We run food delivery on campuses and in town centres, and couriers are now our bottleneck. I want a sidewalk delivery robot that takes an order from the kitchen to the customer's door on its own, among pedestrians. We'd build 200 a year. It carries 25 kg: a 400 mm pizza box must lie flat, with about 45 litres of room in all. The load stays locked on the way, and the compartment opens by itself for the customer. A hand caught at its opening edge must never feel more than 50 N. Whatever touches the food has to come off for washing.

A working day is 12 hours and up to 50 km, at up to 7 km/h, with 8 % ramps. Our depots charge 36 V packs, and staff must swap one without tools. The robot has to pass a 900 mm doorway and turn right round on a 1.2 m pavement. It will meet kerbs: with one wheel 130 mm up, the others should stay on the ground, and it must survive rolling off 130 mm fully loaded. Students will sit on the back, so allow 800 N there. If someone stops it or the power fails, it has to stay put on that 8 % ramp, loaded.

It works outdoors all year, from -20 to 40 °C, in road salt, and gets hosed down, so IP66. It should notice a cyclist 50 m ahead and anything close by on every side. Drivers should be able to spot it behind a parked car, so something has to show at 1.1 m or higher. Two people lift it into the van, so aim for 65 kg empty.

---

**What the pavement asks**

Laden, the budget is 65 + 25 = 90 kg: 883 N, or 221 N a wheel. An 8 % ramp pulls 71 N. The hardest case is the drop off a kerb on solid tyres. I size for 3.7 kN on one tyre, 17 times its static load. That is an estimate, to be tested.

**Decisions**

1. **Turning on 1.2 m: all four wheels steer.**
   - Car steering at 35° on a 669 mm wheelbase needs a circle of about 2.8 m.
   - Fixed wheels that skid do it badly on this stance. Sliding the tyres sideways takes 0.7 × 883 N × 0.335 m = 207 N m, and their grip across the 595 mm track gives at most 0.7 × 883 N × 0.298 m = 184 N m. They would turn only with all tyres spinning.
   - So each wheel hangs on an arm, 92.5 mm outside an upright pivot. Toed in 58.5°, all four are tangent to one circle and the robot spins inside about 1.06 m.
   - The same pose parks it. The weakest direction is sideways: 0.7 × 883 N × cos 58.5° = 323 N.

2. **One steering motor a side.**
   - Four motors would leave each gear holding its own wheel's thrust. Rods couple the two wheels of a side in opposite senses, so equal thrusts cancel.
   - What remains is one wheel at its 25 N m peak with its partner on ice: 25 / 0.123 × 0.0925 = 19 N m. Tyre scrub adds about 6 N m. The gear motor gives 30 N m.
   - A kerb's blow must not reach the gear in full. The crank sits between two friction linings and slips at 2 × 0.35 × 3,700 N × 21.3 mm = 55 N m. That is above the gear motor's 45 N m peak, so its maker must confirm that the gear stands it. Hardened dowels stop the arms 3° past either end of their range.

3. **Four wheels on uneven ground: rockers, no springs.**
   - Only 39 mm lies between the tyre's top (246 mm) and the body's edge (285 mm). Sprung wheels with 130 mm of travel would lift the load by about 90 mm.
   - Instead, each side's wheels ride on one beam that rocks 6.5° each way. Between the two sides that is 669 × sin 13° = 150 mm under one wheel.
   - A differential bar with two links holds the body at the mean angle. It swings in a tunnel welded across the frame, so no moving piece of the suspension passes a wall of the sealed bay.

4. **The path of the drop load (3.7 kN at one tyre).**
   - Wheel axle, 42CrMo4, 17 mm with flats, 35 mm from the tyre's middle: about 330 MPa.
   - Pivot shaft, C45, 25 mm with a 14 mm bore: 3,700 × 92.5 / 1,383 mm³ = 247 MPa. It runs in two 32005 taper roller bearings.
   - Rocker, cast A356-T6, a box of 36 × 54 mm with 4.5 mm walls: 110 MPa in bending and 33 MPa in shear, together about 125 MPa, or 130 with the draft. It yields at 165.
   - Cross axle, 42CrMo4, 30 mm with a 22 mm bore: 3,700 × 151 / 1,884 mm³ = 297 MPa, or about 330 with the link's pull.
   - The drop also pitches the body, which puts an estimated 7.7 kN in each link. The bar, 7075 aluminium, 52 × 12 mm, then sees 7,700 × 180 / 5,100 mm³ = 272 MPa at its bore.
   - Outer rocker bearing: 3.7 × 145 / 52.8 = 10.2 kN from the tyre and 4.0 kN across it from the link, together 10.9 kN. A 6006 ball bearing is rated at about 8.3 kN at rest, so a sealed needle bearing sits there, rated at about 30 kN. Needles hold no thrust; a washer under the nut keeps the rocker on. The inner bearing sees 7.4 kN and is a 6006.

5. **Drive and energy: gearless hub motors on 36 V.**
   - Four at 10 N m rated give 40 / 0.123 = 325 N. The ramp and rolling drag ask about 100 N.
   - 175 rpm on a 246 mm tyre is 8.1 km/h.
   - The mean load is 105 W: 77 W standing and 28 W to cover 50 km in the day. The 1,440 Wh pack lasts 13.7 hours. It lies low in the frame, slides out at the stern, and is held by a keyed bolt.

6. **Food: a washable tub inside a fixed bin.**
   - A single bin would have to leave the robot together with the covers that hang on it. So the bin stays and a 3 mm HDPE insert lifts out. It measures 421 mm between its flutes, with 293 mm free under the lid.
   - HDPE shrinks about 2 mm more than the aluminium deck at -20 °C (410 mm × 40 K × 0.13 mm/m K). The bin therefore floats on sleeves and rubber cushions, in slots.
   - A self-locking worm motor turns the lid, and a self-locking bolt holds it. The drive's slip clutch lets go at 10 N m, which over 458 mm is 22 N at the free edge; the lid's weight adds about 9 N.

7. **Frame and skin at 200 a year.**
   - The frame is folded from 2.5 mm 5052 sheet: a keel 240 mm wide between the wheels, a flat deck, and a bulkhead that also cools the computer.
   - Injection tools for body panels this large make little sense at this volume, so the covers are vacuum formed from 3 mm ASA, with 3° of draft. Peel shims even out the seams.

8. **Seeing and stopping.**
   - A 60 m lidar stands on the roof. Five cameras and eight ultrasonic sensors cover the near field, and a flag reaches 1,298 mm.
   - The stop button cuts the main contactor, and relays short the wheel motors. A supercapacitor buffer gives 0.5 × 1.4 F × (32² - 24²) = 314 J. Crossing the wheels takes about 150 J, and then spring brakes hold the steering.

**Cables**

Each wheel motor's cable leaves through its hollow axle, climbs the arm, passes the hollow pivot with its 12 mm plug on, and plugs into the keel's wall. Looms for the nose rise behind the front drive tray, so that the tray can slide out. Tail cables run between bin and panels. On each board, sockets with different pin-outs differ in type, so no two of its leads can be swapped to harm.

**Making**

- Rockers and arms: sand cast, treated to T6, milled. They need 2° of draft and 2 mm of stock on machined faces.
- Keel, deck, trays, bulkhead, lid: laser-cut, folded where needed. The frame keeps one thickness and one bend radius, except in the 1.5 mm tunnel.
- Body covers, prow, side pods: vacuum formed and routed, with holes drilled in jigs.
- Bin and insert: rotationally moulded as closed bodies, then cut open.
- Axles, pivot shafts, rods, motor covers, sleeves: turned, and milled where needed.
- Cranks, lid levers, axle clamps: laser-cut S355.
- Pivot caps, panel and tail blocks, wheel discs: injection moulded, as each robot takes four or more. The nose's single block is printed in nylon.
- Foam seals: cut from sheet. Tyres and pivot cap seals: moulded rubber.
- Bought: motor sets, gear motors, bearings, rod ends, battery, computer, sensors, lock and latch.

**Assembly and service**

1. Weld the tunnel into the keel and coat them. Fit rails, battery socket, switchgear and power board.
2. Fit the cross axle, drive trays, prow and stern plate.
3. Build each side complete with wheels and steering, slide it on the axle, and plug in its motors.
4. Add the deck with the differential, then the belly plate.
5. Add bulkhead, face carrier, mast and cargo bin.
6. Hang nose, turret, lidar, tail, pods and side panels.
7. Drop in the insert, screw on the lid, then add flag and battery.

With prow or stern plate off, a drive tray slides out.

**Check against the brief**

- 25 kg, 400 mm box, 45 litres: met on size, 421 mm and about 52 litres. Strength under load to be tested.
- 12 hours and 50 km: met on paper with a new, warm pack, 13.7 hours. At 80 % of its capacity, which age or frost may leave, it lasts 11: missed. That takes a larger pack or a swap during the day, and the buyer has yet to say which. Running time at -20 °C is to be tested.
- 7 km/h and 8 % ramp: met, 8.1 km/h and 325 N.
- 900 mm doorway: met, 659 mm straight and about 740 mm at the worst steering angle.
- Turning on 1.2 m: met, about 1.06 m.
- One wheel 130 mm up: met, 150 mm.
- Drop off 130 mm: missed on paper by the rocker, the rest to be tested. Stress at a few of its hole edges may pass yield. They need more metal, which adds mass; where and how much is to be worked out. The rocker's bearings are rated for tyre and link together.
- 800 N on the tail: met on paper for the suspension, with 800 × 0.45 / (2 × 0.064) = 2.8 kN in each link at the tail's very end, well below the drop case. The covers are to be tested.
- Staying put without power: grip is enough, 323 N against 71 N, down to a friction of about 0.16. It depends on the steering boards' program, which is still to be written; to be tested.
- Lid at 50 N: missed along the hinge, which has no strip and pinches far harder. Strips inside and outside must stop the lid at a touch, whichever way it turns; how a finger meets them before it meets the gasket or the panel's edge is to be worked out. Met at the free edge, about 31 N, and beside the bolt, where the front end has no strip: with the lid's weight, (10 + 4.1) / 0.33 m = 43 N. A clutch that held 14 N m would allow 55 N there. Whether 10 N m still frees a frozen lid is to be tested. Pressure-sensitive strips guard most of the front and rear ends.
- Locked on the way, opens by itself, washable: met as drawn by a self-locking bolt that reaches 5 mm past the lid's tab, by 10 N m against the lid's 4.1 unless it is frozen, and by the insert. The pan under the lid stays on; if food can touch it, it needs a liner that comes off.
- Pack swap without tools, 36 V: met, with a key and a handle. Whether the depots' chargers fit this pack has to be asked.
- IP66, salt, -20 to 40 °C: to be tested. Sealing relies on sealant in the frame's seams.
- 50 m sight and near field: to be tested. The lidar is rated for 60 m. The software that drives the robot among pedestrians isn't in the model. Each flank has one camera and one ultrasonic sensor, as dirt on the lens alone would blind it. That sensor is flatter than those at nose and tail: it reaches 14 mm behind the panel, and the bin stands at 22 mm.
- 1.1 m visibility: met, 1,298 mm.
- 65 kg empty: missed. That is the budget figure; the pieces add up to nearer 75 kg. The ramp then asks 78 N laden, which the drive still covers. The pack must come out before the lift, which leaves 75 - 7.5 = 67.5 kg; where the frame can lose the rest is to be worked out.
- Climbing upright kerbs: to be tested. One higher than the wheel's radius, 123 mm, can't be counted on. If the buyer wants 130 mm climbed, and not just dropped kerbs used, it needs larger tyres; that question is open.

The strips along the hinge, the metal at the rockers' hole edges and the saving in mass aren't in the model that follows. All three hold up its release, the last kilograms too unless the buyer, still to be asked, agrees to them.

design.py (build123d, millimetres) builds the pieces and their assembly, and ends with product, the parts list, where each made piece names the folder of its shop programs. Its other words: bodies: what moves as one, the first standing still; joins: how the copies of a body hold; joints: a tree, each at 0 in the pose drawn; stops: copies that meet at the end of a range; loops: pins that close a linkage; rolls: how it runs on the floor; cables: drawn only; order: each copy with the way it comes from, and how far; show: about six seconds of the product at work; along: threaded on before the wire is fixed; bends: pressed aside as the other moves; carries: the load of its use; yearly: how many are made in a year; spec: the ratings, loads, sizes and flows of such a product; drives: what moves each axis; tools: tool points with their payload. Part 1 of 5:

FILE: design.py
"""Four-wheeled sidewalk delivery robot. The nose points to -x, the robot's left side to -y."""
import math
from functools import cache

from build123d import *


# ---------------------------------------------------------------- stance
WHEELBASE, TRACK = 669, 595
TYRE_D, TYRE_W = 246, 64  # 10 inch solid tyre
AXLE_Z = TYRE_D / 2
PIVOT_X, PIVOT_Y = WHEELBASE / 2, 205  # steering pivots
OFFSET = TRACK / 2 - PIVOT_Y  # from the pivot to the tyre's middle
TOE_IN, TOE_OUT = 60, 30
SPIN_TOE = math.degrees(math.atan2(PIVOT_X, PIVOT_Y))  # all four wheels tangent to one circle
ROCK = 6.5  # each way, with the buffers squeezed: one wheel climbs 151 mm with the other three on the ground
LID_OPEN = 90  # upright, so that the insert lifts out past it

# ---------------------------------------------------------------- white body
WALL, DRAFT = 3, 3  # of the formed covers
GAP = 2  # seam between two covers
HALF_W, SKIRT_Z, ROOF_Z = 268, 285, 650
SHOULDER_R, HEM_R = 25, 12  # top edge and lower edge
CHIN_R, CHIN_CUT = 52, 12  # rounding under the face, and how much of it is trimmed away
TAIL_HEM_R, TAIL_CUT = 18, 8
NOSE_LIFT, TAIL_RISE = 3, 7.5  # the nose's lower edge lies that much higher and the tail's rises at this angle, clear of a steered tyre at full rock
NOSE_R, NOSE_CORNER_R, TAIL_R, TAIL_CORNER_R = 1000, 80, 2000, 65  # in plan
NOSE_X, TAIL_X = -459, 450
LEAN = 4  # of the face and the front seam
FRONT_SEAM_X, REAR_SEAM_X = -343, 338
SEAL_W, SEAL_T = 6, 3.2  # foam strips, squeezed in the upright seams
DAM_X, DAM_T, DAM_SQUEEZE, DAM_HOLE = -152, 10, 3.5, 5  # foam beside and under the bin parts the dry nose from the gutters' drains
DECK_SEAL_T, DECK_SEAL_INSET, BIN_SEAL_T = 4, 24, 4
WINDOW_W, WINDOW_H, WINDOW_R, WINDOW_Z = 390, 240, 40, 488
WINDOW_T, WINDOW_LAND = 2, 8
BOSS_Y, BOSS_Z, BOSS_D, BOSS_X = 172, 317, 42, -456  # sonar bosses
SILL_TOP, SILL_FOOT, SILL_SLANT = 296, 242, 58
SILL_TOP_X, SILL_FOOT_X, ARCH_X = 181, 160, 234  # half lengths
SILL_STRIP_L, SILL_STRIP_H = 350, 20  # bonded behind the sill's seam
CAMERA_D, CAMERA_HOLE, SONAR_HOLE = 16, 16.5, 18.5
SIDE_CAMERA, FACE_CAMERA_Z, TOP_CAMERA_X, TOP_CAMERA_Z = (-281, 571), 573, -405, 667
SIDE_SONAR, SIDE_SONAR_W, SIDE_SONAR_BACK = (0, 457), 30, 14  # flat, as the bin stands 22 behind the panel
PORT_D, PORT_L, BOND = 22, 24, 0.1  # the top camera's boss; the play of a bonded seat
LAMP_L, LAMP_H, LAMP_BACK, SIDE_LAMP = 86, 11, 5, (-243, 614)
CODE_PLATE, CODE_T, CODE_AT = 62, 0.5, (-270, 408)
TAIL_SONARS, TAIL_LAMPS, TAIL_CAMERA = ((60, 335), (172, 335)), ((150, 585),), 500  # y and z
STOP_Z, DISH_D, DISH_FLOOR_D, DISH_H = 572, 92, 60, 12  # the stop button stands in a dish high on the tail
HATCH_X0, HATCH_X1 = -109, 366  # the lid lies in a channel across the bin, which sheds rain to both sides
HATCH_MID, HATCH_L, HATCH_Y, HATCH_R = 127.5, 477, 239, 16  # the opening that the white covers leave round it
TURRET_INSET, TURRET_REAR_X, TURRET_REAR_R = 22, -114, 40
TURRET_TOP, TURRET_D, TURRET_OPENING = (-292, 0, 709), 132, 25
TURRET_WALL, TURRET_Z, TURRET_RIM = 2.65, ROOF_Z + 1, ROOF_Z + 1.2  # the foot of its cone, and its trimmed rim
ROOF_SEAL_W, ROOF_SEAL_T = 7, 2  # foam between its rim and the roof
TURRET_SEAL_W, TURRET_SEAL_T, TURRET_SEAL_X = 16, 10, -164  # foam between its rear edge and the bin, and where that ends
SEAT_GASKET_T, SEAT_SPACER, SEAT_SPACER_D, SEAT_HOLE = 3.2, 5, 8, 8.3  # the collar is screwed down on spacers, with foam between it and the turret
LIDAR_PITCH, LIDAR_D, LIDAR_H, LIDAR_PCD = 3, 101, 82.5, 64
COLLAR_H, COLLAR_D, COLLAR_TOP_D, COLLAR_BORE, COLLAR_PLATE = 55, 130, 104, 93, 6
EDGE_BREAK = 0.4  # chamfer on the metal edges that a hand meets, where the piece isn't tumbled
COLLAR_SCREWS = [(x, side * 51) for x in (4, 22) for side in (-1, 1)]
POLE_X, POLE_D, POLE_LEAN, FLAG_TOP = -129, 6, 3, 1298
FLAG_T, FLAG_HOIST, FLAG_FLY, FLAG_W, FLAG_RISE, FLAG_R, FLAG_WRAP = 1, 183, 145, 136, 30, 16, 250
FOOT_D, FOOT_H = 13, 19
FOOT_COLLAR, FOOT_THREAD, FOOT_STUD, FOOT_RELIEF = 18, 12, 21, 9.4  # the collar passes the bin's wall and is drawn down on a plate
FOOT_PLATE, FOOT_PLATE_X, FOOT_PLATE_T = (40, 110), -138.5, 4

# ---------------------------------------------------------------- dark tub
BELLY_Z = 128
POD_Y, POD_DEPTH, POD_H, POD_X, POD_TAPER, POD_R = 248, 48, 162, 143, 6, 22
PROW_X, PROW_TOP, PROW_Y, PROW_RAKE, PROW_CHIN_R, PROW_R = -416, 307, 124, 17, 95, 28

# ---------------------------------------------------------------- frame, all
SHEET = 2.5  # aluminium 5052, bent at one thickness
KEEL_X0, KEEL_X1, KEEL_Y, KEEL_Z = -285, 390, 120, BELLY_Z + WALL + SHEET
FLOOR_Z = KEEL_Z + SHEET
FLANGE_Y, FLANGE_HOLE_Y, FLANGE_R = 141, 132, 6
DECK_Z, DECK_INSET = 310, 7  # top face; from the outside of the body
UNDER_DECK = DECK_Z - SHEET
BELLY_X, BELLY_Y = 115, 222
TRAY_X, TRAY_L, TRAY_Z, TRAY_H, TRAY_PLAY = 175, 210, 216, 33, 0.2
TUNNEL_X, TUNNEL_Z, TUNNEL_T, TUNNEL_FLANGE = 118, 281, 1.5, 10  # the differential bar swings in a tunnel, outside the sealed bay: half its length, its floor
NOTCH_X, NOTCH_L, POST_HOLE = 84, 64, 22  # the tunnel's mouths in the keel's walls, which also drain it; the hole of the post's grommet
BULKHEAD_X, BULKHEAD_Y, SHELF_Y, SHELF_Z = -206, 200, 140, 644.5
CARRIER_X, LIP = -398, 24
MAST_FRONT, MAST_REAR, MAST_Y = 22, 35, 57
GROMMET_HOLE = 25
DECK_WINDOW, BELLY_WINDOW, TRAY_WINDOW = (280, 84), (164, 190), (130, 58)
REAR_WINDOW, REAR_WINDOW_X = (90, 84), 330
CARRIER_WINDOW, CARRIER_WINDOW_Y, CARRIER_WINDOW_Z = (96, 72), 74, (376, WINDOW_Z, 592)
CLEAR = {3: 3.4, 4: 4.5, 5: 5.5, 6: 6.6, 8: 9}
PITCH = {3: 0.5, 4: 0.7, 5: 0.8, 6: 1, 8: 1.25}
CLINCH_HOLE, STANDOFF_HOLE, COUNTERSINK = 5.4, 4.2, 9.1


def both(points):
    """Points and their mirror images across the centre line."""
    return [(x, side * y) for x, y in points for side in (-1, 1)]


def corners(x, y, dx, dy):
    return [(x + i * dx / 2, y + j * dy / 2) for i in (-1, 1) for j in (-1, 1)]


DECK_SCREWS = both([(x, FLANGE_HOLE_Y) for x in (-262, -130, 0, 130, 250, 368)])
END_SCREWS = [(side * FLANGE_HOLE_Y, z) for side in (-1, 1) for z in (160, 280)]  # y and z, prow and stern
BELLY_SCREWS = corners(0, 0, 190, 140)
POD_SCREW_X, POD_SCREW_Y = (-90, 0, 90), 212
TRAY_SCREW_X, TRAY_SCREW_Z = (-50, 0), 241  # a driver reaches them over the rocker, between pod and buffer
WALL_GROMMET, MOTOR_SOCKETS = (-150, 266), ((-190, 278), (190, 278))  # x and z in the left wall
DECK_GROMMETS, LOOMS = both([(-255, 60)]), both([(-50, 80)])  # the looms rise behind the front tray, which leaves it free to slide out
SONAR_NOTCHES, SONAR_NOTCH = both([(BOSS_X + 16, BOSS_Y)]), 30
FOOT_SCREWS = both([(-152, 45), (-136, 45)])
BULKHEAD_SCREWS = both([(BULKHEAD_X - 15, 107), (BULKHEAD_X - 15, 175)])
CARRIER_SCREWS = both([(CARRIER_X + 15, 100)])
MAST_SCREWS, NOSE_SCREWS = both([(TURRET_TOP[0] + MAST_REAR + 15, 35)]), both([(-330, 22)])
CHIN_BLOCK_X, CHIN_BLOCK_Y, CHIN_BLOCK_H = -418, 30, 32
CHIN_SCREWS = both([(CHIN_BLOCK_X - 8, 18)])

# ---------------------------------------------------------------- hub motor
RIM_D, RIM_W, ROTOR_D, STACK = 140, 48, 122, 28
RIM_WELL_W, RIM_WELL_D = 16, 132  # between the tyre's two seats
MAGNETS, SLOTS, STATOR_D, STATOR_BORE = 30, 27, 108, 66
COVER_D, COVER_FACE, COVER_WEB, COVER_PCD, COVER_SCREWS, COVER_RIBS = 148, 28, 25, 131, 6, 6
SPIGOT_END, SPIGOT_BORE, HUB_BOSS_D = 18.5, 112, 47
RIB_END = 21.5  # the outer cover's ribs pass 3.5 from the winding heads: 1.8 with the stack, the heads and the float at their worst
ORING_AT, ORING_D, ORING_CORD = 21.3, 118, 2
HUB_BEARING, HUB_BEARING_AT, HUB_FLOAT = (17, 40, 12), 13, 0.2  # 6203; the float keeps the covers from preloading them
HUB_SEAL, HUB_SEAL_FACE = (17, 30, 7), 33.5
WHEEL_AXLE_END, WHEEL_AXLE_FLAT, WHEEL_AXLE_AF, WHEEL_AXLE_BORE = 72.5, 35.2, 14, 8
CARRIER_SEAT, CARRIER_W, CARRIER_END, CARRIER_POCKET = 20, 12, 19, 49
KEY_W, KEY_L = 5, 10
HALL_R0, HALL_R1, HALL_SPAN, HALL_SCREW_R, HALL_SCREW_TURN = 24.5, 55, 130, 29, 45
HALL_BODY, HALL_R, HALL_SUNK = (4, 1.5, 3), 53.1, 1  # the latches lie in the slots' mouths and face the magnets across the air gap
HALL_TURNS = [k * 3 * 360 / SLOTS for k in (-1, 0, 1)]  # three slots are 120 electrical degrees
COVER_RINGS, RING_W, RING_DEPTH = (84, 108), 3, 0.8  # grooves in the inner cover's face
BOARD_T = 1.6
PRESS = 0.02  # the bearings' seats are this much under size
DISC_D, DISC_T, DISC_CENTRE_D, DISC_GROOVE_D = 152, 2, 98, 112
TYRE_CELLS, CELL_D, SMALL_CELL_D, TYRE_BLOCKS = 28, 16, 9, 48

# ---------------------------------------------------------------- arm and pivot, inside
ARM_Z, ARM_H, ARM_R, ARM_LUG = 188, 71.5, 29, 16  # top face; height; radius round the pivot; thickness of the lever
ARM_FACE, ARM_HEEL, ARM_FOOT_W = 57.3, 14, 52
LEVER, LEVER_W = 45, 22  # of the arms and of the crank; the width of an arm's lever
CLAMP_T, CLAMP_SCREWS = 6, corners(0, -37, 34, 20)
PIN_D, PIN_SOCKET, PIN_BORE, PIN_TOP = 25, 24, 14, 58  # the motor's plug passes the bore
TAPER_BEARING, TAPER_CUP, SHIELD_T = (25, 47, 15), 11.5, 0.3  # 32005
PIVOT_SEAL = (30, 47, 7)
TAB_WASHER_T, TAB_W, TAB_SLOT_DEPTH, TAB_SLOT_L = 1.25, 5, 2.5, 10  # DIN 5406 MB5 and MB6, and their slots in the shafts' ends
CAST_STOCK, CAST_DRAFT = 2, 2

# ---------------------------------------------------------------- rocker; heights from its underside, y inward from the pivots
ROCKER_Z, HUB_Z = 190, 38
ROCKER_AXIS_Z = ROCKER_Z + HUB_Z
BEAM_Y = 25  # of hub, horn and steering motor
BEAM_Y0, BEAM_Y1, BEAM_H, BEAM_WALL = 16, 52, 54, 4.5  # the beam is a cored box
BEAM_TAPER_X, BEAM_END_X, BEAM_END_H = 130, 292, 46  # its top falls between these two places
CORE_WINDOWS, CORE_WINDOW_D, CORE_WINDOW_Z = (-260, -185, 90, 250), 16, 24  # in its inner wall, where the cores are held
KNUCKLE_R, KNUCKLE_H, SHOULDER_Z0, SHOULDER_Z1, SHOULDER_BORE = 36, 50, 24, 32, 41
CAP_H, CAP_T, CAP_SCREW_R = 22, 2, 29.5
CAP_FLOOR, CAP_FILLET = 2.5, 1  # under the screws' heads; all corners of their wells
CAP_SEAL_T, CAP_SEAL_GAP, CAP_CABLE_Z, MOTOR_CABLE = 1, 0.8, 12.2, 6  # its seal, free and squeezed; the cable's height in the cap, and its diameter
HUB_R, HUB_Y0, HUB_Y1, HUB_SHOULDER = 36, -9, 59, 42
ROCKER_BEARING, ROCKER_FLOAT = (30, 55, 13), 0.3  # 6006, the inner one; the float is the hub's play under its washer
NEEDLE_BEARING, NEEDLE_RACE, NEEDLE_RACE_W = (30, 47, 17), 35, 18  # NA 4906 with seals, the outer one; its inner ring is 1 wider
ROCKER_WASHER = (31, 56, 4)  # needles hold no thrust: it keeps the rocker on
MOTOR_X, CUP_R, CUP_BORE, CUP_FLOOR, CUP_DRAIN = -80, 42, 64, 11, 8
CUP_FLAT, CUP_RUN = 22, 62  # straight walls with full corners carry the beam's twist round the motor
MOTOR_D, MOTOR_L, MOTOR_PILOT, MOTOR_PCD, MOTOR_SHAFT, MOTOR_REACH, MOTOR_KEY_L = 60, 95, 40, 52, 14, 31, 22
CRANK_T, CRANK_SKEW = 8, 13  # the skew makes the crossed rod turn its wheel as far as the other, within 0.7 degree
# The crank slips between two linings at 55 N m (2 x 0.35 x 3,700 N x 21.3 mm), which keeps a kerb's blow out of the gear; the angle sensor is on the king pin and loses nothing.
CLUTCH_D, CLUTCH_NECK, CLUTCH_AF, CLUTCH_L, CLUTCH_FLANGE, CLUTCH_PLAY = 56, 25, 20, 27, 3, 0.2
LINING_T, CLUTCH_PLATE_D, CLUTCH_PLATE_T, CRANK_D, CRANK_SPACER = 1, 58, 2.5, 66, 6
CLUTCH_RIM_D, CLUTCH_GLAND = 62, 1.6  # the linings stay dry between an O-ring in this gap under the crank and a V-ring over it
SEAL_LAND_D, SEAL_LAND_Z, NUT_ROOM_D, NUT_ROOM_Z = 74, 1.5, 44, 4  # in the rocker's underside
DISC_SPRING, SPRING_FREE, SPRING_FITTED = (25.4, 50, 2), 3.4, 2.65  # DIN 2093 B 50
DOWEL_D, DOWEL_L, DOWEL_IN, DOWEL_BOSS_R, OVERTRAVEL = 12, 30, 20, 13, 3  # each arm's lever meets a dowel this far past either end of its range, so that no blow goes through the rods
HORN_Z, HORN_EYE_Z, HORN_L, HORN_CHEEKS, HORN_SLOT = 113, 102, 28, (8, 15), (12.1, 25)  # a fork, whose inner cheek is tapped; its slot's width and depth
BUFFER_X, BUFFER_Y, BUFFER_D, BUFFER_H, BUFFER_SQUEEZE, PAD_R = 250, 34, 30, 30, 3, 17
PAD_Z = round(HUB_Z + (UNDER_DECK - ROCKER_AXIS_Z - (BUFFER_X + BUFFER_D / 2) * math.sin(math.radians(ROCK))) / math.cos(math.radians(ROCK)) - BUFFER_H + BUFFER_SQUEEZE, 1)
CROSS_AXLE_D, CROSS_AXLE_BORE, CROSS_SHOULDER = 34, 22, 114
SLEEVE_D, SLEEVE_T, SLEEVE_SPIGOT, SLEEVE_PCD = 80, 10, 44, 68
# The steering's eyes sit on wide hardened washers under 10.9 screws at 18 kN (24 N m): they lift at 53 N m, and the slipping clutch gives them 34.
BALL_W, BALL_SPACER, ROD_END_REACH, ROD_END_IN, ROD_D, ROD_THREAD = 12, 4, 42, 13, 14, 18  # M8 rod ends
EYE_HOLE, EYE_WASHER_D = 8.2, 20
LINK = 121  # between the eyes of the short links
BAR_T, BAR_W, BAR_END_W, BAR_PIN, BAR_BORE, BAR_BUSH_D = BALL_W, 52, 22, 18, 20, 26
BAR_FLANGE_D, BAR_PCD, BAR_SCREWS, BAR_THREAD = 46, 36, 8, 5
CHEEK_T, CHEEK_W, CHEEK_PITCH = 3, 26, 24  # two cheeks make a fork of each of its ends
BAR_TOE, BAR_TOE_DEPTH, BAR_TAPER_L = 12, 5, 28  # the pivot tapers to a toe that stands in the cross axle, so that the deck takes only shear
CIRCLIP_GROOVE, CIRCLIP_SLOT, CIRCLIP_T = 17, 1.3, 1.2  # DIN 471, 18 x 1.2
BAR_Z = ROCKER_Z + HORN_EYE_Z - BAR_T / 2
BAR_END = (LINK, BEAM_Y - PIVOT_Y)

# ---------------------------------------------------------------- cargo bin and lid, inside
BIN_X0, BIN_X1, BIN_Y, BIN_TOP, BIN_WALL, BIN_R = -168, 387, 243, 644, 4, 8
PAD_T, PAD_W, PAD_L = 3, 40, 480
BIN_Z = DECK_Z + PAD_T
BIN_SCREWS = both([(x, 98) for x in (-70, 135, 340)])
LEDGE_Z, OPENING, OPENING_Y = 612, (440, 440), -7
LIP_Z, PLATEAU_Z = 629, 636  # a plateau is moulded in the channel and cut off: its wall stays as a lip round the opening
# The insert has 8 of play; both mouldings at 0.5 % and the bin's wall take 6 of it. A 420 mm pizza box lies flat between its flutes.
INSERT_WALL, INSERT_PLAY, INSERT_TOP, INSERT_R = 3, 4, 626, 7
FLUTES, FLUTE_R, FLUTE_DEPTH, INSERT_RIB_W, INSERT_RIB_H = (-155, -66, 66, 155), 30, 2.5, 34, 7
HANDHOLD, HANDHOLD_Z = (100, 28), 585
GASKET_OUT, GASKET_IN, GASKET_T, GASKET_GAP = (7, 5.5), 5, 7, 5  # how far it reaches outside and inside the opening; thickness, free and squeezed
LID_Z, LID_T = LIP_Z + GASKET_GAP, 1.5
LID_X0, LID_X1, LID_PLAY = HATCH_X0 + 4.5, HATCH_X1 - 6, 0.5  # the front sleeve alone locates the lid; at the rear the bin is free to shrink
LID_TAB, LID_TAB_Y, LID_RELIEF_Y = 18, (-165, -105), -100  # folded down for bolt and sensor, so far from the hinge that drive and weight press it with 43 N at most
PINCH_W, PINCH_DROP, PINCH_CLIP, PINCH_Y1 = 6.5, 8, 1.5, 212  # pressure-sensitive strips are clipped on the lid's front and rear edges, and meet a finger first
PAN, PAN_H, PAN_T, PAN_FLANGE = (394, 398), 14, 1, 10  # bonded under the plate, it makes the lid a closed box
LID_Y0, LID_Y1 = -233, 232  # drive and weight press its free edge with 31 N at most
HINGE_Y, SHAFT_D, SHAFT_AF = 225, 12, 7
HINGE_SLEEVE_D, LATCH_SLEEVE_D, SLEEVE_PRESS = 15, 10, 0.08  # they pass both walls of the bin's hollow ends
BARB, HINGE_BARB_AT, LATCH_BARB_AT = 0.35, 6, 4.7  # its height, and its distance from the flange
HINGE_Z = LID_Z - SHAFT_AF / 2
HINGE_SCREW_X = (-65, 30, 125, 220, 315)
SKIN_T, SKIN_H, SKIN_MARGIN, SLATS = 2, 9, 10, 12
SKIN_SET_BACK = 25  # from the hinge, so that the open lid leaves a finger room to the panel
LID_LEVER, LID_LEVER_T, LID_LEVER_X, LID_LEVER_TURN, LID_LINK_SLOPE = 30, 8, -173, 46, 15  # the turn is from plumb, with the lid shut
LID_MOTOR_PCD = 50
LATCH_Y, LATCH_BOLT, LATCH_STROKE, LATCH_HOLE, LATCH_GAP = -150, 6, 10, 8, 2  # the bolt goes into the lid's tab, under the plate
LATCH_Z, LATCH_FLANGE = LID_Z - 10, 2
LID_SWITCH_Y, LID_SWITCH_D, LID_SWITCH_L, SENSOR_SLEEVE_D, SENSOR_THREAD = -120, 8, 76, 12, 14  # an M8 x 1 proximity sensor looks at the lid's tab
LATCH_SCREWS = [(LATCH_Y + side * 11, LATCH_Z - 28) for side in (-1, 1)]
PANEL_BLOCKS = [(x, z) for x in (-125, 284) for z in (360, 570)]
TAIL_BLOCK_Y = 100
TAIL_SCREWS = [(side * TAIL_BLOCK_Y, z) for side in (-1, 1) for z in (380, 540)]
NUT_AF, NUT_H, NUT_ROOF = 7, 3.2, 3  # M4 nuts, captive in the blocks of the covers
WASHER_T = 1  # large washers spread the screws' load on the bin
# The bin floats: its screws are drawn up on sleeves, and rubber cushions press it with 1 MPa. At -20 C it shrinks 2.4 more than the deck, and slides toward its front holes.
BIN_SLEEVE_D, CUSHION_D, CUSHION_T, CUSHION_GAP = 8, 25, 4, 3
FLOOR_HOLE, FLOOR_SLOT, WALL_HOLE, LOOSE_HOLE = 9.5, 16, 10, 13
WALL_SLEEVE, FLOOR_SLEEVE = BIN_WALL + CUSHION_GAP, PAD_T + BIN_WALL + CUSHION_GAP
SHIM_T = 3  # peeled at assembly, or doubled, until the covers' seams are even: it takes up the moulding's tolerance

# ---------------------------------------------------------------- electrics, all
BATTERY_X0, BATTERY_W, BATTERY_H, DOOR_BOSS_Y = -28, 200, 67, 111
RAIL_L, RAIL_H, RAIL_LIFT, RAIL_SCREW_X, RAIL_SCREW_Y = 390, 14, 4, (10, 355), 107.5
DOOR_T, DOOR_GAP, DOOR_GASKET_T = 4, 2, 3  # its door seats on two bosses, and squeezes a foam frame
BATTERY_Z = FLOOR_Z + RAIL_LIFT + BATTERY_H / 2
LOCK, LOCK_Z, LOCK_BARREL, LOCK_PITCH = (44, 40, 26), 230, 19, 34  # a keyed lock in the stern plate holds the pack; it is changed without tools
LOCK_BOLT, LOCK_STROKE, LOCK_BITE = 8, 10, 8
PARK_BUFFER, PARK_BUFFER_AT = (84, 60, 34), (69, 262)  # y and z inside the stern plate
SOCKET_SCREWS, SOCKET_BASE_SCREWS = (-24, 24), both([(BATTERY_X0 - 44, 24)])
SOCKET_GAP, SOCKET_T, BOBBIN = 2, 11, 15  # the socket floats on two rubber mounts, and mates 2 mm either way
DRIVE_BOARD, DRIVE_BOARD_X, DRIVE_BOARD_Y = (156, 68), 22, (-75, 0, 75)
POWER_BOARD, POWER_BOARD_AT = (150, 100), (-195, -55)
FACE_BOARD, EYE_Y, FACE_PORT = (240, 110), 72, (0, -40)
FACE_POSTS = corners(0, 0, 230, 100) + [(-22, -50), (22, -50)]
DRIVE_PORTS = {"bus": (-69, 0), "motor": (38, 0), "signal in": (-55, 27), "signal out": (-55, -27), "sensor": (29.5, 27), "halls": (50, 27)}
MOTOR_PEG = (3.18, 10.87)  # the pegs of a six-pole Molex Mega-Fit header
POWER_PORTS = {"battery": (64, 20), "coil": (45, 42), "lid": (-15, 42), "right lamps": (15, 42), "computer": (-20, 0), "face": (-50, -42), "drives": (-33, -42), "latch": (-12, -42),
               "left lamps": (8, -42), "stop": (28, -42), "key": (49, -42), "precharge": (-42, 42), "dump": (44, 20), "bus": (53, 20), "pack": (-22, -20), "lid switch": (-12, 14), "pinch": (0, 42)}
BOARD_EDGE, STANDOFF, FACE_STANDOFF = 5, 8, 20
CONTACTOR_AT, FUSE_AT, RESISTOR_AT, BASE_PITCH, STUD_Y = (-205, 62), (-264, 62), (-140, 62), 44, 16  # the fuses lie just behind the prow
CONTACTOR, FUSE_HOLDER, RESISTOR, BUS_POST, STUD_H = (44, 58, 50), (26, 62, 22), (48, 98, 25), (32, 76, 24), 8
BUS_POST_X = -87  # at the outer end of each tray, whose x points to the robot's middle
PLUG_D, PLUG_L, PLUG_NOSE, SOCKET_FACE, SOCKET_BACK = 12, 35, 10, 3, 14  # the wheel motors' plugs, and their sockets in the keel's walls
LANE_Y, LANES = BIN_Y + 11, (430, 415, 485, 520, 595, SIDE_SONAR[1])  # the cables of tail, lid and side sonars run between bin and panels at these heights
COMPUTER, COMPUTER_AT = (170, 140, 60), (0, 430)  # y and z on the bulkhead
MODEM, MODEM_AT = (100, 70, 28), (-90, 570)
SPEAKER_AT, SPEAKER_PITCH = (-345, 185), 54
ANTENNAS = both([(-262, 100)])
SWITCH_AT, VENT_AT, BUTTON_HOLE, BUTTON_BACK, VENT_HOLE = (-60, 262), (0, 262), 22.4, 32, 12.3


# ================================================================ helpers
def tan(degrees):
    return math.tan(math.radians(degrees))


def sin(degrees):
    return math.sin(math.radians(degrees))


def cos(degrees):
    return math.cos(math.radians(degrees))


FOOT = (Align.CENTER, Align.CENTER, Align.MIN)
HEAD = (Align.CENTER, Align.CENTER, Align.MAX)


def along_x(x):
    """A plane across the robot: its sketch coordinates are y and z."""
    return Plane.YZ.offset(x)


def along_y(y):
    """A plane along the robot that looks to the left: its sketch coordinates are x and z."""
    return Plane.XZ.offset(-y)


def section(*points):
    """Half section of a round piece from (radius, z) corners; a third number chamfers that corner."""
    outline = []
    for before, corner, after in zip(points[-1:] + points[:-1], points, points[1:] + points[:1]):
        here = Vector(*corner[:2])
        outline += [here + (Vector(*p[:2]) - here).normalized() * corner[2] for p in (before, after)] if len(corner) > 2 else [here]
    with BuildSketch(Plane.XZ) as half:
        Polygon(*outline, align=None)
    return half.sketch.face()


def bent(plane, points, t=SHEET):
    """Section of bent sheet: the points run along one face, the metal lies to their left, the inside radius is t."""
    path = [Vector(*p) for p in points]
    ways = [(b - a).normalized() for a, b in zip(path, path[1:])]
    lefts = [Vector(-w.Y, w.X) for w in ways]
    mitres = [lefts[0], *((a + b) / (1 + a.dot(b)) for a, b in zip(lefts, lefts[1:])), lefts[-1]]
    other = [p + m * t for p, m in zip(path, mitres)]
    with BuildSketch(plane) as strip:
        Polygon(*other, *reversed(path), align=None)
        for k, (a, b) in enumerate(zip(ways, ways[1:]), 1):
            inner, outer = (other[k], path[k]) if a.cross(b).Z > 0 else (path[k], other[k])
            fillet(strip.vertices().sort_by_distance(inner)[0], t)
            fillet(strip.vertices().sort_by_distance(outer)[0], 2 * t)
    return strip.sketch.face()


def holes(plane, points, d, depth=SHEET):
    """Round holes that go from the plane into the piece."""
    with Locations(*[plane * Pos(*p) for p in points]):
        Cylinder(d / 2, depth, align=HEAD, mode=Mode.SUBTRACT)


def windows(plane, points, size):
    """Openings with round corners, which lighten a sheet."""
    with BuildSketch(plane, mode=Mode.PRIVATE) as openings:
        with Locations(*points):
            RectangleRounded(*size, 12)
    extrude(openings.sketch, -SHEET, mode=Mode.SUBTRACT)


def tapped(plane, points, d, depth):
    """Blind tapped holes, drilled three pitches deeper than their thread."""
    holes(plane, points, d, depth)
    holes(plane, points, d - PITCH[d], depth + 3 * PITCH[d])


def tab_slot(end, d):
    """The floor of the slot for a tab washer, on the -x side of a shaft that ends at the plane."""
    floor = Plane(end.from_local_coords((TAB_SLOT_DEPTH - d / 2, 0)), x_dir=end.z_dir, z_dir=-end.x_dir)
    with BuildSketch(floor) as slot:
        SlotCenterToCenter(2 * TAB_SLOT_L, TAB_W)
    return slot.sketch.face()


def ring_of(pcd, count, first=0):
    return [(pcd / 2 * cos(first + 360 * k / count), pcd / 2 * sin(first + 360 * k / count)) for k in range(count)]


def level(z):
    return Plane.XY.offset(z)


def underside(z):
    """A level plane that looks down; its y runs against the robot's."""
    return Plane((0, 0, z), x_dir=(1, 0, 0), z_dir=(0, 0, -1))


def board_holes(size, at=(0, 0)):
    return corners(*at, size[0] - 2 * BOARD_EDGE, size[1] - 2 * BOARD_EDGE)


# ================================================================ white body
def end_plan(z, tip, way, front_inset, side_inset, seam, depth=170, draft=DRAFT):
    """Plan of the nose (way -1) or tail (way 1) at height z. It has the body's full width at the seam, that far from its tip."""
    radius, corner = (NOSE_R - front_inset, NOSE_CORNER_R) if way < 0 else (TAIL_R - front_inset, TAIL_CORNER_R)
    sag = radius - math.sqrt(radius ** 2 - (HALF_W - side_inset) ** 2)
    narrow, wide = (HALF_W - side_inset + (x - seam) * tan(draft) for x in (front_inset + sag, depth))
    apex, root = tip - way * front_inset, tip - way * depth
    edge = apex - way * (radius - math.sqrt(radius ** 2 - narrow ** 2))
    with BuildSketch(level(z)) as plan:
        with BuildLine():
            ThreePointArc((edge, -narrow), (apex, 0), (edge, narrow))
            Polyline((edge, narrow), (root, wide), (root, -wide), (edge, -narrow))
        make_face()
        fillet([v for v in plan.vertices() if abs(v.X - edge) < 0.1], corner - side_inset)
    return plan.sketch.face()


def face_x(z):
    """Where the middle of the leaning face lies at height z."""
    return NOSE_X + (z - SKIRT_Z) * tan(LEAN)


def nose_plan(z, front_inset, side_inset):
    return end_plan(z, face_x(z), -1, front_inset, side_inset, FRONT_SEAM_X - NOSE_X)


FACE_UP, FACE_OUT = Vector(sin(LEAN), 0, cos(LEAN)), Vector(-cos(LEAN), 0, sin(LEAN))
FRONT_SEAM = Plane((FRONT_SEAM_X, 0, SKIRT_Z), x_dir=(0, -1, 0), z_dir=FACE_OUT)


def on_face(x, y, z):
    """A plane through that point which looks the way the face does."""
    return Plane((x, y, z), x_dir=(0, -1, 0), z_dir=FACE_OUT)


def on_tail(y, z, inset=0):
    """The plane that touches the tail there and looks outward."""
    out = Vector(math.sqrt(1 - (y / TAIL_R) ** 2), y / TAIL_R, 0)
    return Plane(Vector(TAIL_X - TAIL_R, 0, z) + out * (TAIL_R - inset), x_dir=(0, 0, 1), z_dir=out)


WINDOW_PLANE = on_face(face_x(WINDOW_Z), 0, WINDOW_Z)
SONAR_BOSSES = [on_face(BOSS_X, side * BOSS_Y, BOSS_Z) for side in (-1, 1)]


def window_prism(grow):
    """The window's outline grown all round, drawn through the nose."""
    with BuildPart() as prism:
        with BuildSketch(WINDOW_PLANE):
            RectangleRounded(WINDOW_W + 2 * grow, WINDOW_H + 2 * grow, WINDOW_R + grow)
        extrude(amount=50, both=True)
    return prism.part


def boss_form(inset):
    with BuildPart() as boss:
        with Locations((0, 0, -inset)):
            Cone(BOSS_D / 2 - inset + 70 * tan(DRAFT), BOSS_D / 2 - inset, 70, align=HEAD)
        fillet(boss.edges().sort_by(Axis.Z)[-1], 9 - inset)
    return boss.part


@cache
def nose_form(inset):
    """The nose as a solid, inset under its outer face: 0 is the skin, WALL the forming tool."""
    chin, top = SKIRT_Z - CHIN_CUT + CHIN_R, ROOF_Z - inset
    sections = []
    for angle in range(0, 85, 14):
        front = CHIN_R - (CHIN_R - inset) * cos(angle)
        sections.append(nose_plan(chin - (CHIN_R - inset) * sin(angle), front, inset + (front - inset) * 0.35))
    with BuildPart() as form:
        extrude(sections[0], (top - chin) / cos(LEAN), dir=FACE_UP)
        fillet(form.edges().group_by(Axis.Z)[-1].sort_by(Axis.X)[:-1], SHOULDER_R - inset)
        loft(sections)
        with Locations(*SONAR_BOSSES):
            add(boss_form(inset))
    return form.part


SQUARE_UP = Rot(0, -LEAN, 0)


def squared(plane):
    return Plane(SQUARE_UP * plane.location)


def make_nose():
    """It stands square to its seam, as it is formed."""
    with BuildPart() as nose:
        add(SQUARE_UP * nose_form(0))
        add(SQUARE_UP * nose_form(WALL), mode=Mode.SUBTRACT)
        split(bisect_by=squared(FRONT_SEAM).offset(GAP / 2), keep=Keep.TOP)
        split(bisect_by=level(squared(FRONT_SEAM).origin.Z + NOSE_LIFT), keep=Keep.TOP)  # the lower edge is square to the seam
        add(SQUARE_UP * window_prism(0), mode=Mode.SUBTRACT)
        for boss in SONAR_BOSSES:
            holes(squared(boss), [(0, 0)], SONAR_HOLE, WALL + 1)
        holes(squared(level(ROOF_Z)), NOSE_SCREWS, CLEAR[4], WALL)
    return nose.part


@cache
def window_form(inset):
    """The leaning prism whose front is the face, moved inward by inset."""
    return Solid.extrude(nose_plan(SKIRT_Z, inset, inset), FACE_UP * (ROOF_Z - SKIRT_Z))


FACE_CAMERA = on_face(face_x(FACE_CAMERA_Z) + WALL, 0, FACE_CAMERA_Z)


def make_face_window():
    with BuildPart() as window:
        add(window_form(WALL))
        add(window_form(WALL + WINDOW_T), mode=Mode.SUBTRACT)
        add(window_prism(WINDOW_LAND), mode=Mode.INTERSECT)
        holes(FACE_CAMERA.offset(1), [(0, 0)], CAMERA_HOLE, WINDOW_T + 2)
    return window.part


def hatch_outline():
    """The opening that the white covers leave round the lid."""
    with BuildSketch(level(ROOF_Z)) as outline:
        with Locations((HATCH_MID, 0)):
            RectangleRounded(HATCH_L, 2 * HATCH_Y, HATCH_R)
    return outline.sketch.face()


TAIL_HEM = Plane((REAR_SEAM_X, 0, SKIRT_Z), x_dir=(cos(TAIL_RISE), 0, sin(TAIL_RISE)), z_dir=(-sin(TAIL_RISE), 0, cos(TAIL_RISE)))
DISH_FLOOR = on_tail(0, STOP_Z, DISH_H)


@cache
def tail_form(inset):
    foot, slope = SKIRT_Z - 30, math.degrees(math.atan2(2 * DISH_H, DISH_D - DISH_FLOOR_D))
    floor = DISH_FLOOR_D / 2 + inset * tan(slope / 2)
    with BuildPart() as form:
        extrude(end_plan(foot, TAIL_X, 1, inset, inset, TAIL_X - REAR_SEAM_X), ROOF_Z + 10 - foot, dir=(0, 0, 1))
        split(bisect_by=Plane((REAR_SEAM_X, 0, ROOF_Z - inset), z_dir=(sin(DRAFT), 0, cos(DRAFT))), keep=Keep.BOTTOM)
        split(bisect_by=TAIL_HEM.offset(inset - TAIL_CUT), keep=Keep.TOP)
        fillet(form.faces().sort_by(Axis.Z)[-1].edges().sort_by(Axis.X)[1:], SHOULDER_R - inset)
        fillet(form.faces().sort_by(Axis.Z)[0].edges().sort_by(Axis.X)[1:], TAIL_HEM_R - inset)
        with Locations(DISH_FLOOR.offset(-inset)):
            Cone(floor, floor + (DISH_H + 1) / tan(slope), DISH_H + 1, align=FOOT, mode=Mode.SUBTRACT)
        fillet([e for e in form.edges() if e.geom_type != GeomType.LINE and (e.center() - DISH_FLOOR.origin).length < DISH_D / 2 + 4], 6)
    return form.part


TAIL_SONAR_AT, TAIL_LAMP_AT = ([on_tail(side * y, z) for y, z in points for side in (-1, 1)] for points in (TAIL_SONARS, TAIL_LAMPS))


def make_tail():
    with BuildPart() as tail:
        add(tail_form(0))
        add(tail_form(WALL), mode=Mode.SUBTRACT)
        split(bisect_by=along_x(REAR_SEAM_X + GAP / 2), keep=Keep.TOP)
        split(bisect_by=TAIL_HEM, keep=Keep.TOP)
        extrude(hatch_outline(), 15, both=True, mode=Mode.SUBTRACT)
        for plane in TAIL_SONAR_AT + TAIL_LAMP_AT:
            holes(plane.offset(1), [(0, 0)], SONAR_HOLE, WALL + 2)
        holes(on_tail(0, TAIL_CAMERA, -1), [(0, 0)], CAMERA_HOLE, WALL + 2)
        holes(DISH_FLOOR, [(0, 0)], BUTTON_HOLE, WALL)
    return tail.part


FLANK_DEPTH = HALF_W - HATCH_Y


@cache
def flank_form(inset):
    """The left flank with its sill as one solid, longer than the panel."""
    top = ROOF_Z - FLANK_DEPTH * tan(DRAFT)
    with BuildPart() as form:
        with BuildSketch(along_y(-HALF_W + inset)) as side:
            half = [(SILL_FOOT_X, SILL_FOOT), (ARCH_X, SKIRT_Z), (370, SKIRT_Z), (370, top)]
            Polygon(*half, *[(-x, z) for x, z in reversed(half)], align=None)
            fillet([v for v in side.vertices() if abs(v.X) < 300], 25)
            if inset:
                offset(amount=-inset * (1 - tan(DRAFT)), kind=Kind.INTERSECTION)
        extrude(amount=inset - FLANK_DEPTH - 10, taper=-DRAFT)
        fillet([e for e in form.faces().sort_by(Axis.Y)[0].edges() if e.center().Z < SKIRT_Z + 10], HEM_R - inset)
        fillet(form.faces().sort_by(Axis.Y)[0].edges().sort_by(Axis.Z)[-1], SHOULDER_R - inset)
    return form.part


def sill_prism(grow):
    """The sill's side of its seam, grown all round."""
    drop = SILL_TOP - SILL_FOOT + 20
    with BuildPart() as prism:
        with BuildSketch(along_y(-HALF_W - 5)) as side:
            half = [(SILL_TOP_X + drop / tan(SILL_SLANT), SILL_TOP - drop), (SILL_TOP_X, SILL_TOP)]
            Polygon(*half, *[(-x, z) for x, z in reversed(half)], align=None)
            fillet(side.vertices().group_by(Axis.Y)[-1], 6)
            offset(amount=grow, kind=Kind.INTERSECTION)
        extrude(amount=-80)
    return prism.part


@cache
def flank_shell():
    with BuildPart() as shell:
        add(flank_form(0))
        add(flank_form(WALL), mode=Mode.SUBTRACT)
        split(bisect_by=along_y(-HALF_W + FLANK_DEPTH), keep=Keep.TOP)
        with Locations((0, -HALF_W + HEM_R - 1, 0)):  # the lower edge is trimmed at the end of its rounding
            Box(900, 60, SKIRT_Z + 20, align=(Align.CENTER, Align.MIN, Align.MIN), mode=Mode.SUBTRACT)
        split(bisect_by=FRONT_SEAM.offset(-GAP / 2), keep=Keep.BOTTOM)
        split(bisect_by=along_x(REAR_SEAM_X - GAP / 2), keep=Keep.BOTTOM)
    return shell.part


@cache
def make_left_panel():
    with BuildPart() as panel:
        add(flank_shell())
        add(sill_prism(GAP / 2), mode=Mode.SUBTRACT)
        with BuildSketch(along_y(-HALF_W)):
            with Locations(SIDE_CAMERA):
                Circle(CAMERA_HOLE / 2)
            with Locations(SIDE_SONAR):
                Circle(SONAR_HOLE / 2)
            with Locations(SIDE_LAMP):
                SlotOverall(LAMP_L + 0.5, LAMP_H + 0.5)
        extrude(amount=-WALL - 1, mode=Mode.SUBTRACT)
    return panel.part


def make_right_panel():
    with BuildPart() as panel:
        add(mirror(make_left_panel(), Plane.XZ, mode=Mode.PRIVATE))
    return panel.part


def make_sill():
    with BuildPart() as sill:
        add(flank_shell())
        add(sill_prism(-GAP / 2), mode=Mode.INTERSECT)
    return sill.part


def make_sill_strip():
    with BuildPart() as strip:
        with BuildSketch():
            RectangleRounded(SILL_STRIP_L, SILL_STRIP_H, 3)
        extrude(amount=WALL)
    return strip.part


def flank_section(inset, foot):
    """The right flank cut across, inset under its skin, from that height up round its shoulder; x and y are the robot's y and z."""
    side, top = HALF_W - inset, ROOF_Z - inset
    with BuildSketch() as cut:
        Polygon((HATCH_Y, foot), (side, foot), (side, top - (side - HATCH_Y) * tan(DRAFT)), (HATCH_Y, top), align=None)
        fillet(cut.vertices().group_by(Axis.X)[-1].sort_by(Axis.Y)[-1], SHOULDER_R - inset)
    return cut.sketch.face()


def make_seam_seal():
    with BuildPart() as seal:
        with BuildSketch(Plane.YZ):
            add(flank_section(0.5, UNDER_DECK))
            add(flank_section(0.5 + SEAL_W, UNDER_DECK), mode=Mode.SUBTRACT)
        extrude(amount=SEAL_T / 2, both=True)
    return seal.part


def make_side_dam():
    """Bonded into a side panel and pressed on the bin. The tail's cables are laid into its holes through knife cuts, with sealant."""
    with BuildPart() as dam:
        with BuildSketch(Plane.YZ):
            add(flank_section(WALL, UNDER_DECK))
            split(bisect_by=Plane.YZ.offset(BIN_Y - DAM_SQUEEZE), keep=Keep.TOP)
            with Locations((HALF_W - DECK_INSET - 2, DECK_Z)):
                Rectangle(40, 10, align=Align.MAX, mode=Mode.SUBTRACT)
            with Locations(*[(LANE_Y, z) for z in LANES]):
                Circle(DAM_HOLE / 2, mode=Mode.SUBTRACT)
        extrude(amount=DAM_T / 2, both=True)
    return dam.part


def make_bin_seal():
    with BuildPart() as seal:
        Box(DAM_T, 2 * (BIN_Y - DAM_SQUEEZE), BIN_SEAL_T, align=FOOT)
    return seal.part


def make_deck_seal():
    """Bonded under the deck's edge. It presses on nose and panels as far back as the dams, and fills the sonars' bosses."""
    tip, end = face_x(UNDER_DECK), DAM_X + DAM_T / 2
    with BuildPart() as seal:
        with BuildSketch(level(UNDER_DECK)):
            add(end_plan(0, tip, -1, 5, 2, FRONT_SEAM_X - NOSE_X, FRONT_SEAM_X + 3 - tip))
            with Locations((end, 0)):
                Rectangle(end - FRONT_SEAM_X - 3, 2 * (HALF_W - 1), align=(Align.MAX, Align.CENTER))
            add(end_plan(0, tip, -1, DECK_SEAL_INSET, DECK_SEAL_INSET, 0, -tip, 0), mode=Mode.SUBTRACT)
            with Locations(*[(BOSS_X + 2, y) for _, y in SONAR_NOTCHES]):
                RectangleRounded(SONAR_NOTCH + 8, SONAR_NOTCH + 3, 8, align=(Align.MIN, Align.CENTER))
        extrude(amount=-DECK_SEAL_T)
    return seal.part


def make_code_plate():
    with BuildPart() as plate:
        with BuildSketch():
            RectangleRounded(CODE_PLATE, CODE_PLATE, 7)
        extrude(amount=CODE_T)
    return plate.part


LIDAR_PLANE = Plane(TURRET_TOP, x_dir=(cos(LIDAR_PITCH), 0, sin(LIDAR_PITCH)), z_dir=(-sin(LIDAR_PITCH), 0, cos(LIDAR_PITCH)))
TOP_CAMERA = Plane((TOP_CAMERA_X, 0, TOP_CAMERA_Z), z_dir=(-1, 0, 0))


@cache
def turret_form(inside):
    """A cone from the roof's outline up to the lidar collar's seat; its inside lies one wall lower and is a little smaller."""
    front, less, rear, top = (1, 0.3, 0.7, 1.3) if inside else (0, 0, 0, 0)
    length = TURRET_REAR_X - rear - face_x(ROOF_Z)
    with BuildSketch() as base:
        add(end_plan(0, face_x(ROOF_Z), -1, TURRET_INSET + front, TURRET_INSET + less, length, length, 0))
        fillet(base.vertices().group_by(Axis.X)[-1], TURRET_REAR_R - less)
    foot = base.sketch.face().outer_wire().moved(Pos(0, 0, TURRET_Z))
    faces = []
    for edge in foot.order_edges():
        ways = [edge @ t - Vector(TURRET_TOP) for t in (0, 0.5, 1)]
        crown = [LIDAR_PLANE.from_local_coords(Vector(w.X, w.Y * 0.8).normalized() * (TURRET_D / 2 - top)) for w in ways]
        faces.append(Face.make_surface_from_curves(edge, Edge.make_three_point_arc(*crown)))
    seat = Wire([f.edges().sort_by(Axis.Z)[-1] for f in faces])
    cone = Solid(Shell([*faces, Face(foot), Face(seat)])).fix()
    return cone.moved(Pos(0, 0, -TURRET_WALL / cos(LIDAR_PITCH))) if inside else cone


def make_turret():
    with BuildPart() as turret:
        add(turret_form(False))
        add(turret_form(True), mode=Mode.SUBTRACT)
        split(bisect_by=level(TURRET_RIM), keep=Keep.TOP)
        holes(LIDAR_PLANE.offset(1), [(0, 0)], TURRET_OPENING, 6)
        holes(LIDAR_PLANE.offset(1), COLLAR_SCREWS, SEAT_HOLE, 6)
        holes(level(ROOF_Z + 30), [(POLE_X, 0)], FOOT_D + 1, 31)
        holes(along_x(TOP_CAMERA_X + PORT_L), [(0, TOP_CAMERA_Z)], PORT_D, 40)
    return turret.part


def make_camera_boss():
    """Bonded into the turret's slope, and tapped M16 x 1 for the top camera, which seals flush on its face."""
    bore, r = CAMERA_D / 2, (PORT_D - BOND) / 2
    with BuildPart() as boss:
        revolve(section((bore, -PORT_L), (r, -PORT_L), (r, 0, 1), (bore, 0)), Axis.Z)
    return boss.part


def make_roof_seal():
    """It lies under the turret's rim, on nose and panels."""
    tip = face_x(ROOF_Z)
    with BuildPart() as seal:
        with BuildSketch(level(TURRET_RIM)):
            for inset, mode in ((TURRET_INSET + 0.5, Mode.ADD), (TURRET_INSET + 0.5 + ROOF_SEAL_W, Mode.SUBTRACT)):
                add(end_plan(0, tip, -1, inset, inset, 0, TURRET_SEAL_X - tip, 0), mode=mode)
        extrude(amount=-ROOF_SEAL_T)
    return seal.part


def make_turret_seal():
    """It follows the turret's rear edge from panel to panel, grips the flag's foot, and keeps the rain out of the nose."""
    proud, length = 3, 200
    with BuildPart() as seal:
        with BuildSketch(level(TURRET_RIM)):
            with Locations((TURRET_REAR_X - length / 2, 0)):
                for grow, mode in ((proud, Mode.ADD), (proud - TURRET_SEAL_W, Mode.SUBTRACT)):
                    RectangleRounded(length + 2 * grow, 2 * (HALF_W - TURRET_INSET + grow), TURRET_REAR_R + grow, mode=mode)
            with Locations((TURRET_REAR_X, 0)):
                Rectangle(2 * (TURRET_REAR_X - TURRET_SEAL_X), 2 * HATCH_Y + 1, mode=Mode.INTERSECT)
            with Locations((POLE_X, 0)):
                Circle(FOOT_COLLAR / 2 + 5)
                Circle(FOOT_D / 2 - 0.5, mode=Mode.SUBTRACT)
        extrude(amount=-TURRET_SEAL_T)
    return seal.part


COLLAR_PLANE = LIDAR_PLANE.offset(SEAT_SPACER - TURRET_WALL)

def make_collar_gasket():
    with BuildPart() as gasket:
        with BuildSketch():
            Circle(COLLAR_D / 2 - 1)
            Circle(COLLAR_BORE / 2 - 2.5, mode=Mode.SUBTRACT)
        extrude(amount=SEAT_GASKET_T)
        holes(level(SEAT_GASKET_T), COLLAR_SCREWS, SEAT_HOLE, SEAT_GASKET_T)
    return gasket.part


def make_lidar_collar():
    with BuildPart() as collar:
        revolve(section((COLLAR_BORE / 2, 0, 0.5), (COLLAR_D / 2, 0, EDGE_BREAK), (COLLAR_TOP_D / 2, COLLAR_H, EDGE_BREAK), (15, COLLAR_H),
                        (15, COLLAR_H - COLLAR_PLATE), (COLLAR_BORE / 2, COLLAR_H - COLLAR_PLATE)), Axis.Z)
        holes(level(COLLAR_H), ring_of(LIDAR_PCD, 3), CLEAR[5], COLLAR_PLATE)
        tapped(underside(0), COLLAR_SCREWS, 5, 12)
    return collar.part


FLAG_PLANE = Plane((POLE_X, 0, BIN_TOP + FOOT_H), x_dir=(cos(POLE_LEAN), 0, -sin(POLE_LEAN)), z_dir=(sin(POLE_LEAN), 0, cos(POLE_LEAN)))
POLE_L, POLE_IN = round(FLAG_TOP - 19 - BIN_TOP - FOOT_H), 14


def make_flag_foot():
    stud, relief, collar, seat = FOOT_THREAD / 2, FOOT_RELIEF / 2, FOOT_COLLAR / 2, -BIN_WALL
    with BuildPart() as foot:
        revolve(section((0, seat - FOOT_STUD), (stud, seat - FOOT_STUD, 1.2), (stud, seat - 3), (relief, seat - 3), (relief, seat), (collar, seat), (collar, 0),
                        (FOOT_D / 2, 0), (FOOT_D / 2, FOOT_H, 0.5), (0, FOOT_H)), Axis.Z)
        socket, r = Plane((0, 0, FOOT_H), z_dir=FLAG_PLANE.z_dir), POLE_D / 2 + 0.05
        holes(socket.offset(1), [(0, 0)], 2 * r, POLE_IN + 1)
        with Locations(socket.offset(-POLE_IN)):
            Cone(0, r, r / tan(59), align=HEAD, mode=Mode.SUBTRACT)
    return foot.part


def make_flag_plate():
    """Under the bin's top; it takes the foot's preload and spreads the pole's moment."""
    top = level(BIN_TOP - BIN_WALL)
    with BuildPart() as plate:
        with BuildSketch(top):
            with Locations((FOOT_PLATE_X, 0)):
                RectangleRounded(*FOOT_PLATE, 5)
        extrude(amount=-FOOT_PLATE_T)
        holes(top, [(POLE_X, 0)], FOOT_THREAD + 0.5, FOOT_PLATE_T)
        holes(top, FOOT_SCREWS, 4, FOOT_PLATE_T)
    return plate.part


def make_flag():
    """The origin is the top of the pole. The hoist is rolled round the pole."""
    radius = POLE_D / 2 + 0.05
    with BuildPart() as flag:
        with BuildSketch(along_y(-radius)) as cloth:
            Polygon((0, -FLAG_HOIST), (4, -FLAG_HOIST), (FLAG_W, FLAG_RISE - FLAG_FLY), (FLAG_W, FLAG_RISE), (4, 0), (0, 0), align=None)
            fillet(cloth.vertices().group_by(Axis.X)[-1], FLAG_R)
        extrude(amount=FLAG_T)
        with BuildSketch(Plane.YZ):
            with Locations((-radius - FLAG_T / 2, -FLAG_HOIST / 2)):
                Rectangle(FLAG_T, FLAG_HOIST)
        revolve(axis=-Axis.Z, revolution_arc=FLAG_WRAP)
    return flag.part


# ================================================================ dark tub
POD_PLANE = Plane((0, -POD_Y, BELLY_Z), x_dir=(1, 0, 0), z_dir=(0, -cos(DRAFT), -sin(DRAFT)))


@cache
def pod_form(inset):
    """The side pod, which covers the rocker's hub and the crank. It leans out by its draft, so that its underside is level."""
    edge = inset * (1 - tan(DRAFT)) / cos(DRAFT)
    high = POD_H + 15
    with BuildPart() as form:
        with BuildSketch(level(-inset)) as side:
            Polygon((edge - POD_X, edge), (POD_X - edge, edge), (POD_X - edge + high * tan(POD_TAPER), high), (edge - POD_X - high * tan(POD_TAPER), high), align=None)
            fillet(side.vertices().group_by(Axis.Y)[0], POD_R + 4 - inset)
        extrude(amount=inset - POD_DEPTH - 10, taper=-DRAFT)
        fillet(form.faces().sort_by(Axis.Z)[-1].edges().sort_by(Axis.Y)[:-1], POD_R - inset)
    return form.part


POD_FLOOR = POD_PLANE.location.inverse() * level(BELLY_Z + WALL).location


def make_side_pod():
    with BuildPart() as pod:
        add(pod_form(0))
        add(pod_form(WALL), mode=Mode.SUBTRACT)
        split(bisect_by=level(-POD_DEPTH), keep=Keep.TOP)
        split(bisect_by=along_y(POD_H), keep=Keep.TOP)
        holes(Plane(POD_FLOOR).offset(1), [(x, -POD_SCREW_Y) for x in POD_SCREW_X], CLEAR[4], WALL + 2)
    return pod.part


@cache
def prow_form(inset):
    """The chin between the front wheels."""
    low, top, back = KEEL_Z + 1 + inset, PROW_TOP + 25, KEEL_X0 + 10
    front = PROW_X + inset / cos(PROW_RAKE)
    rise = (back - PROW_X - 50) * tan(DRAFT)
    with BuildPart() as form:
        with BuildSketch(along_y(0)) as side:
            heel = front + (PROW_TOP - low - rise) * tan(PROW_RAKE)
            Polygon((back, low), (back, top + 10), (front - (top - PROW_TOP) * tan(PROW_RAKE), top), (heel, low + (back - heel) * tan(DRAFT)), align=None)
            fillet(side.vertices().sort_by(Axis.Y)[1], PROW_CHIN_R - inset)
        extrude(amount=PROW_Y + 5, both=True)
        for way in (-1, 1):
            split(bisect_by=Plane((KEEL_X0, way * (PROW_Y - inset), 0), z_dir=(-sin(DRAFT), way * cos(DRAFT), 0)), keep=Keep.BOTTOM)
        fillet([e for e in form.edges() if abs(e.center().Y) > 50 and e.center().X < back - 1 and e.center().Z < top - 1], PROW_R - inset)
    return form.part


def make_prow():
    with BuildPart() as prow:
        add(prow_form(0))
        with Locations((KEEL_X0, 0, KEEL_Z)):
            Box(WALL, 2 * FLANGE_Y, PROW_TOP - KEEL_Z, align=(Align.MAX, Align.CENTER, Align.MIN))
        add(prow_form(WALL), mode=Mode.SUBTRACT)
        split(bisect_by=along_x(KEEL_X0), keep=Keep.BOTTOM)
        split(bisect_by=level(PROW_TOP), keep=Keep.BOTTOM)
        holes(along_x(KEEL_X0), END_SCREWS, CLEAR[4], WALL)
    return prow.part


# ================================================================ frame
BAR_TURN = math.degrees(math.atan2(BAR_END[1], BAR_END[0]))
BAR_REACH = math.hypot(*BAR_END)
RAIL_SCREWS = both([(x, RAIL_SCREW_Y) for x in RAIL_SCREW_X])
GEAR_SCREWS = [(x, y + side * BASE_PITCH / 2) for x, y in (CONTACTOR_AT, FUSE_AT, RESISTOR_AT) for side in (-1, 1)]
BUS_POST_SCREWS = both([(BUS_POST_X, BASE_PITCH / 2)])
TRAY_SCREWS = [(end * (TRAY_X - x), TRAY_SCREW_Z) for end in (-1, 1) for x in TRAY_SCREW_X]
SLEEVE_SCREWS = ring_of(SLEEVE_PCD, 4, 45)
SPEAKER_SCREWS = corners(*SPEAKER_AT, SPEAKER_PITCH, SPEAKER_PITCH)
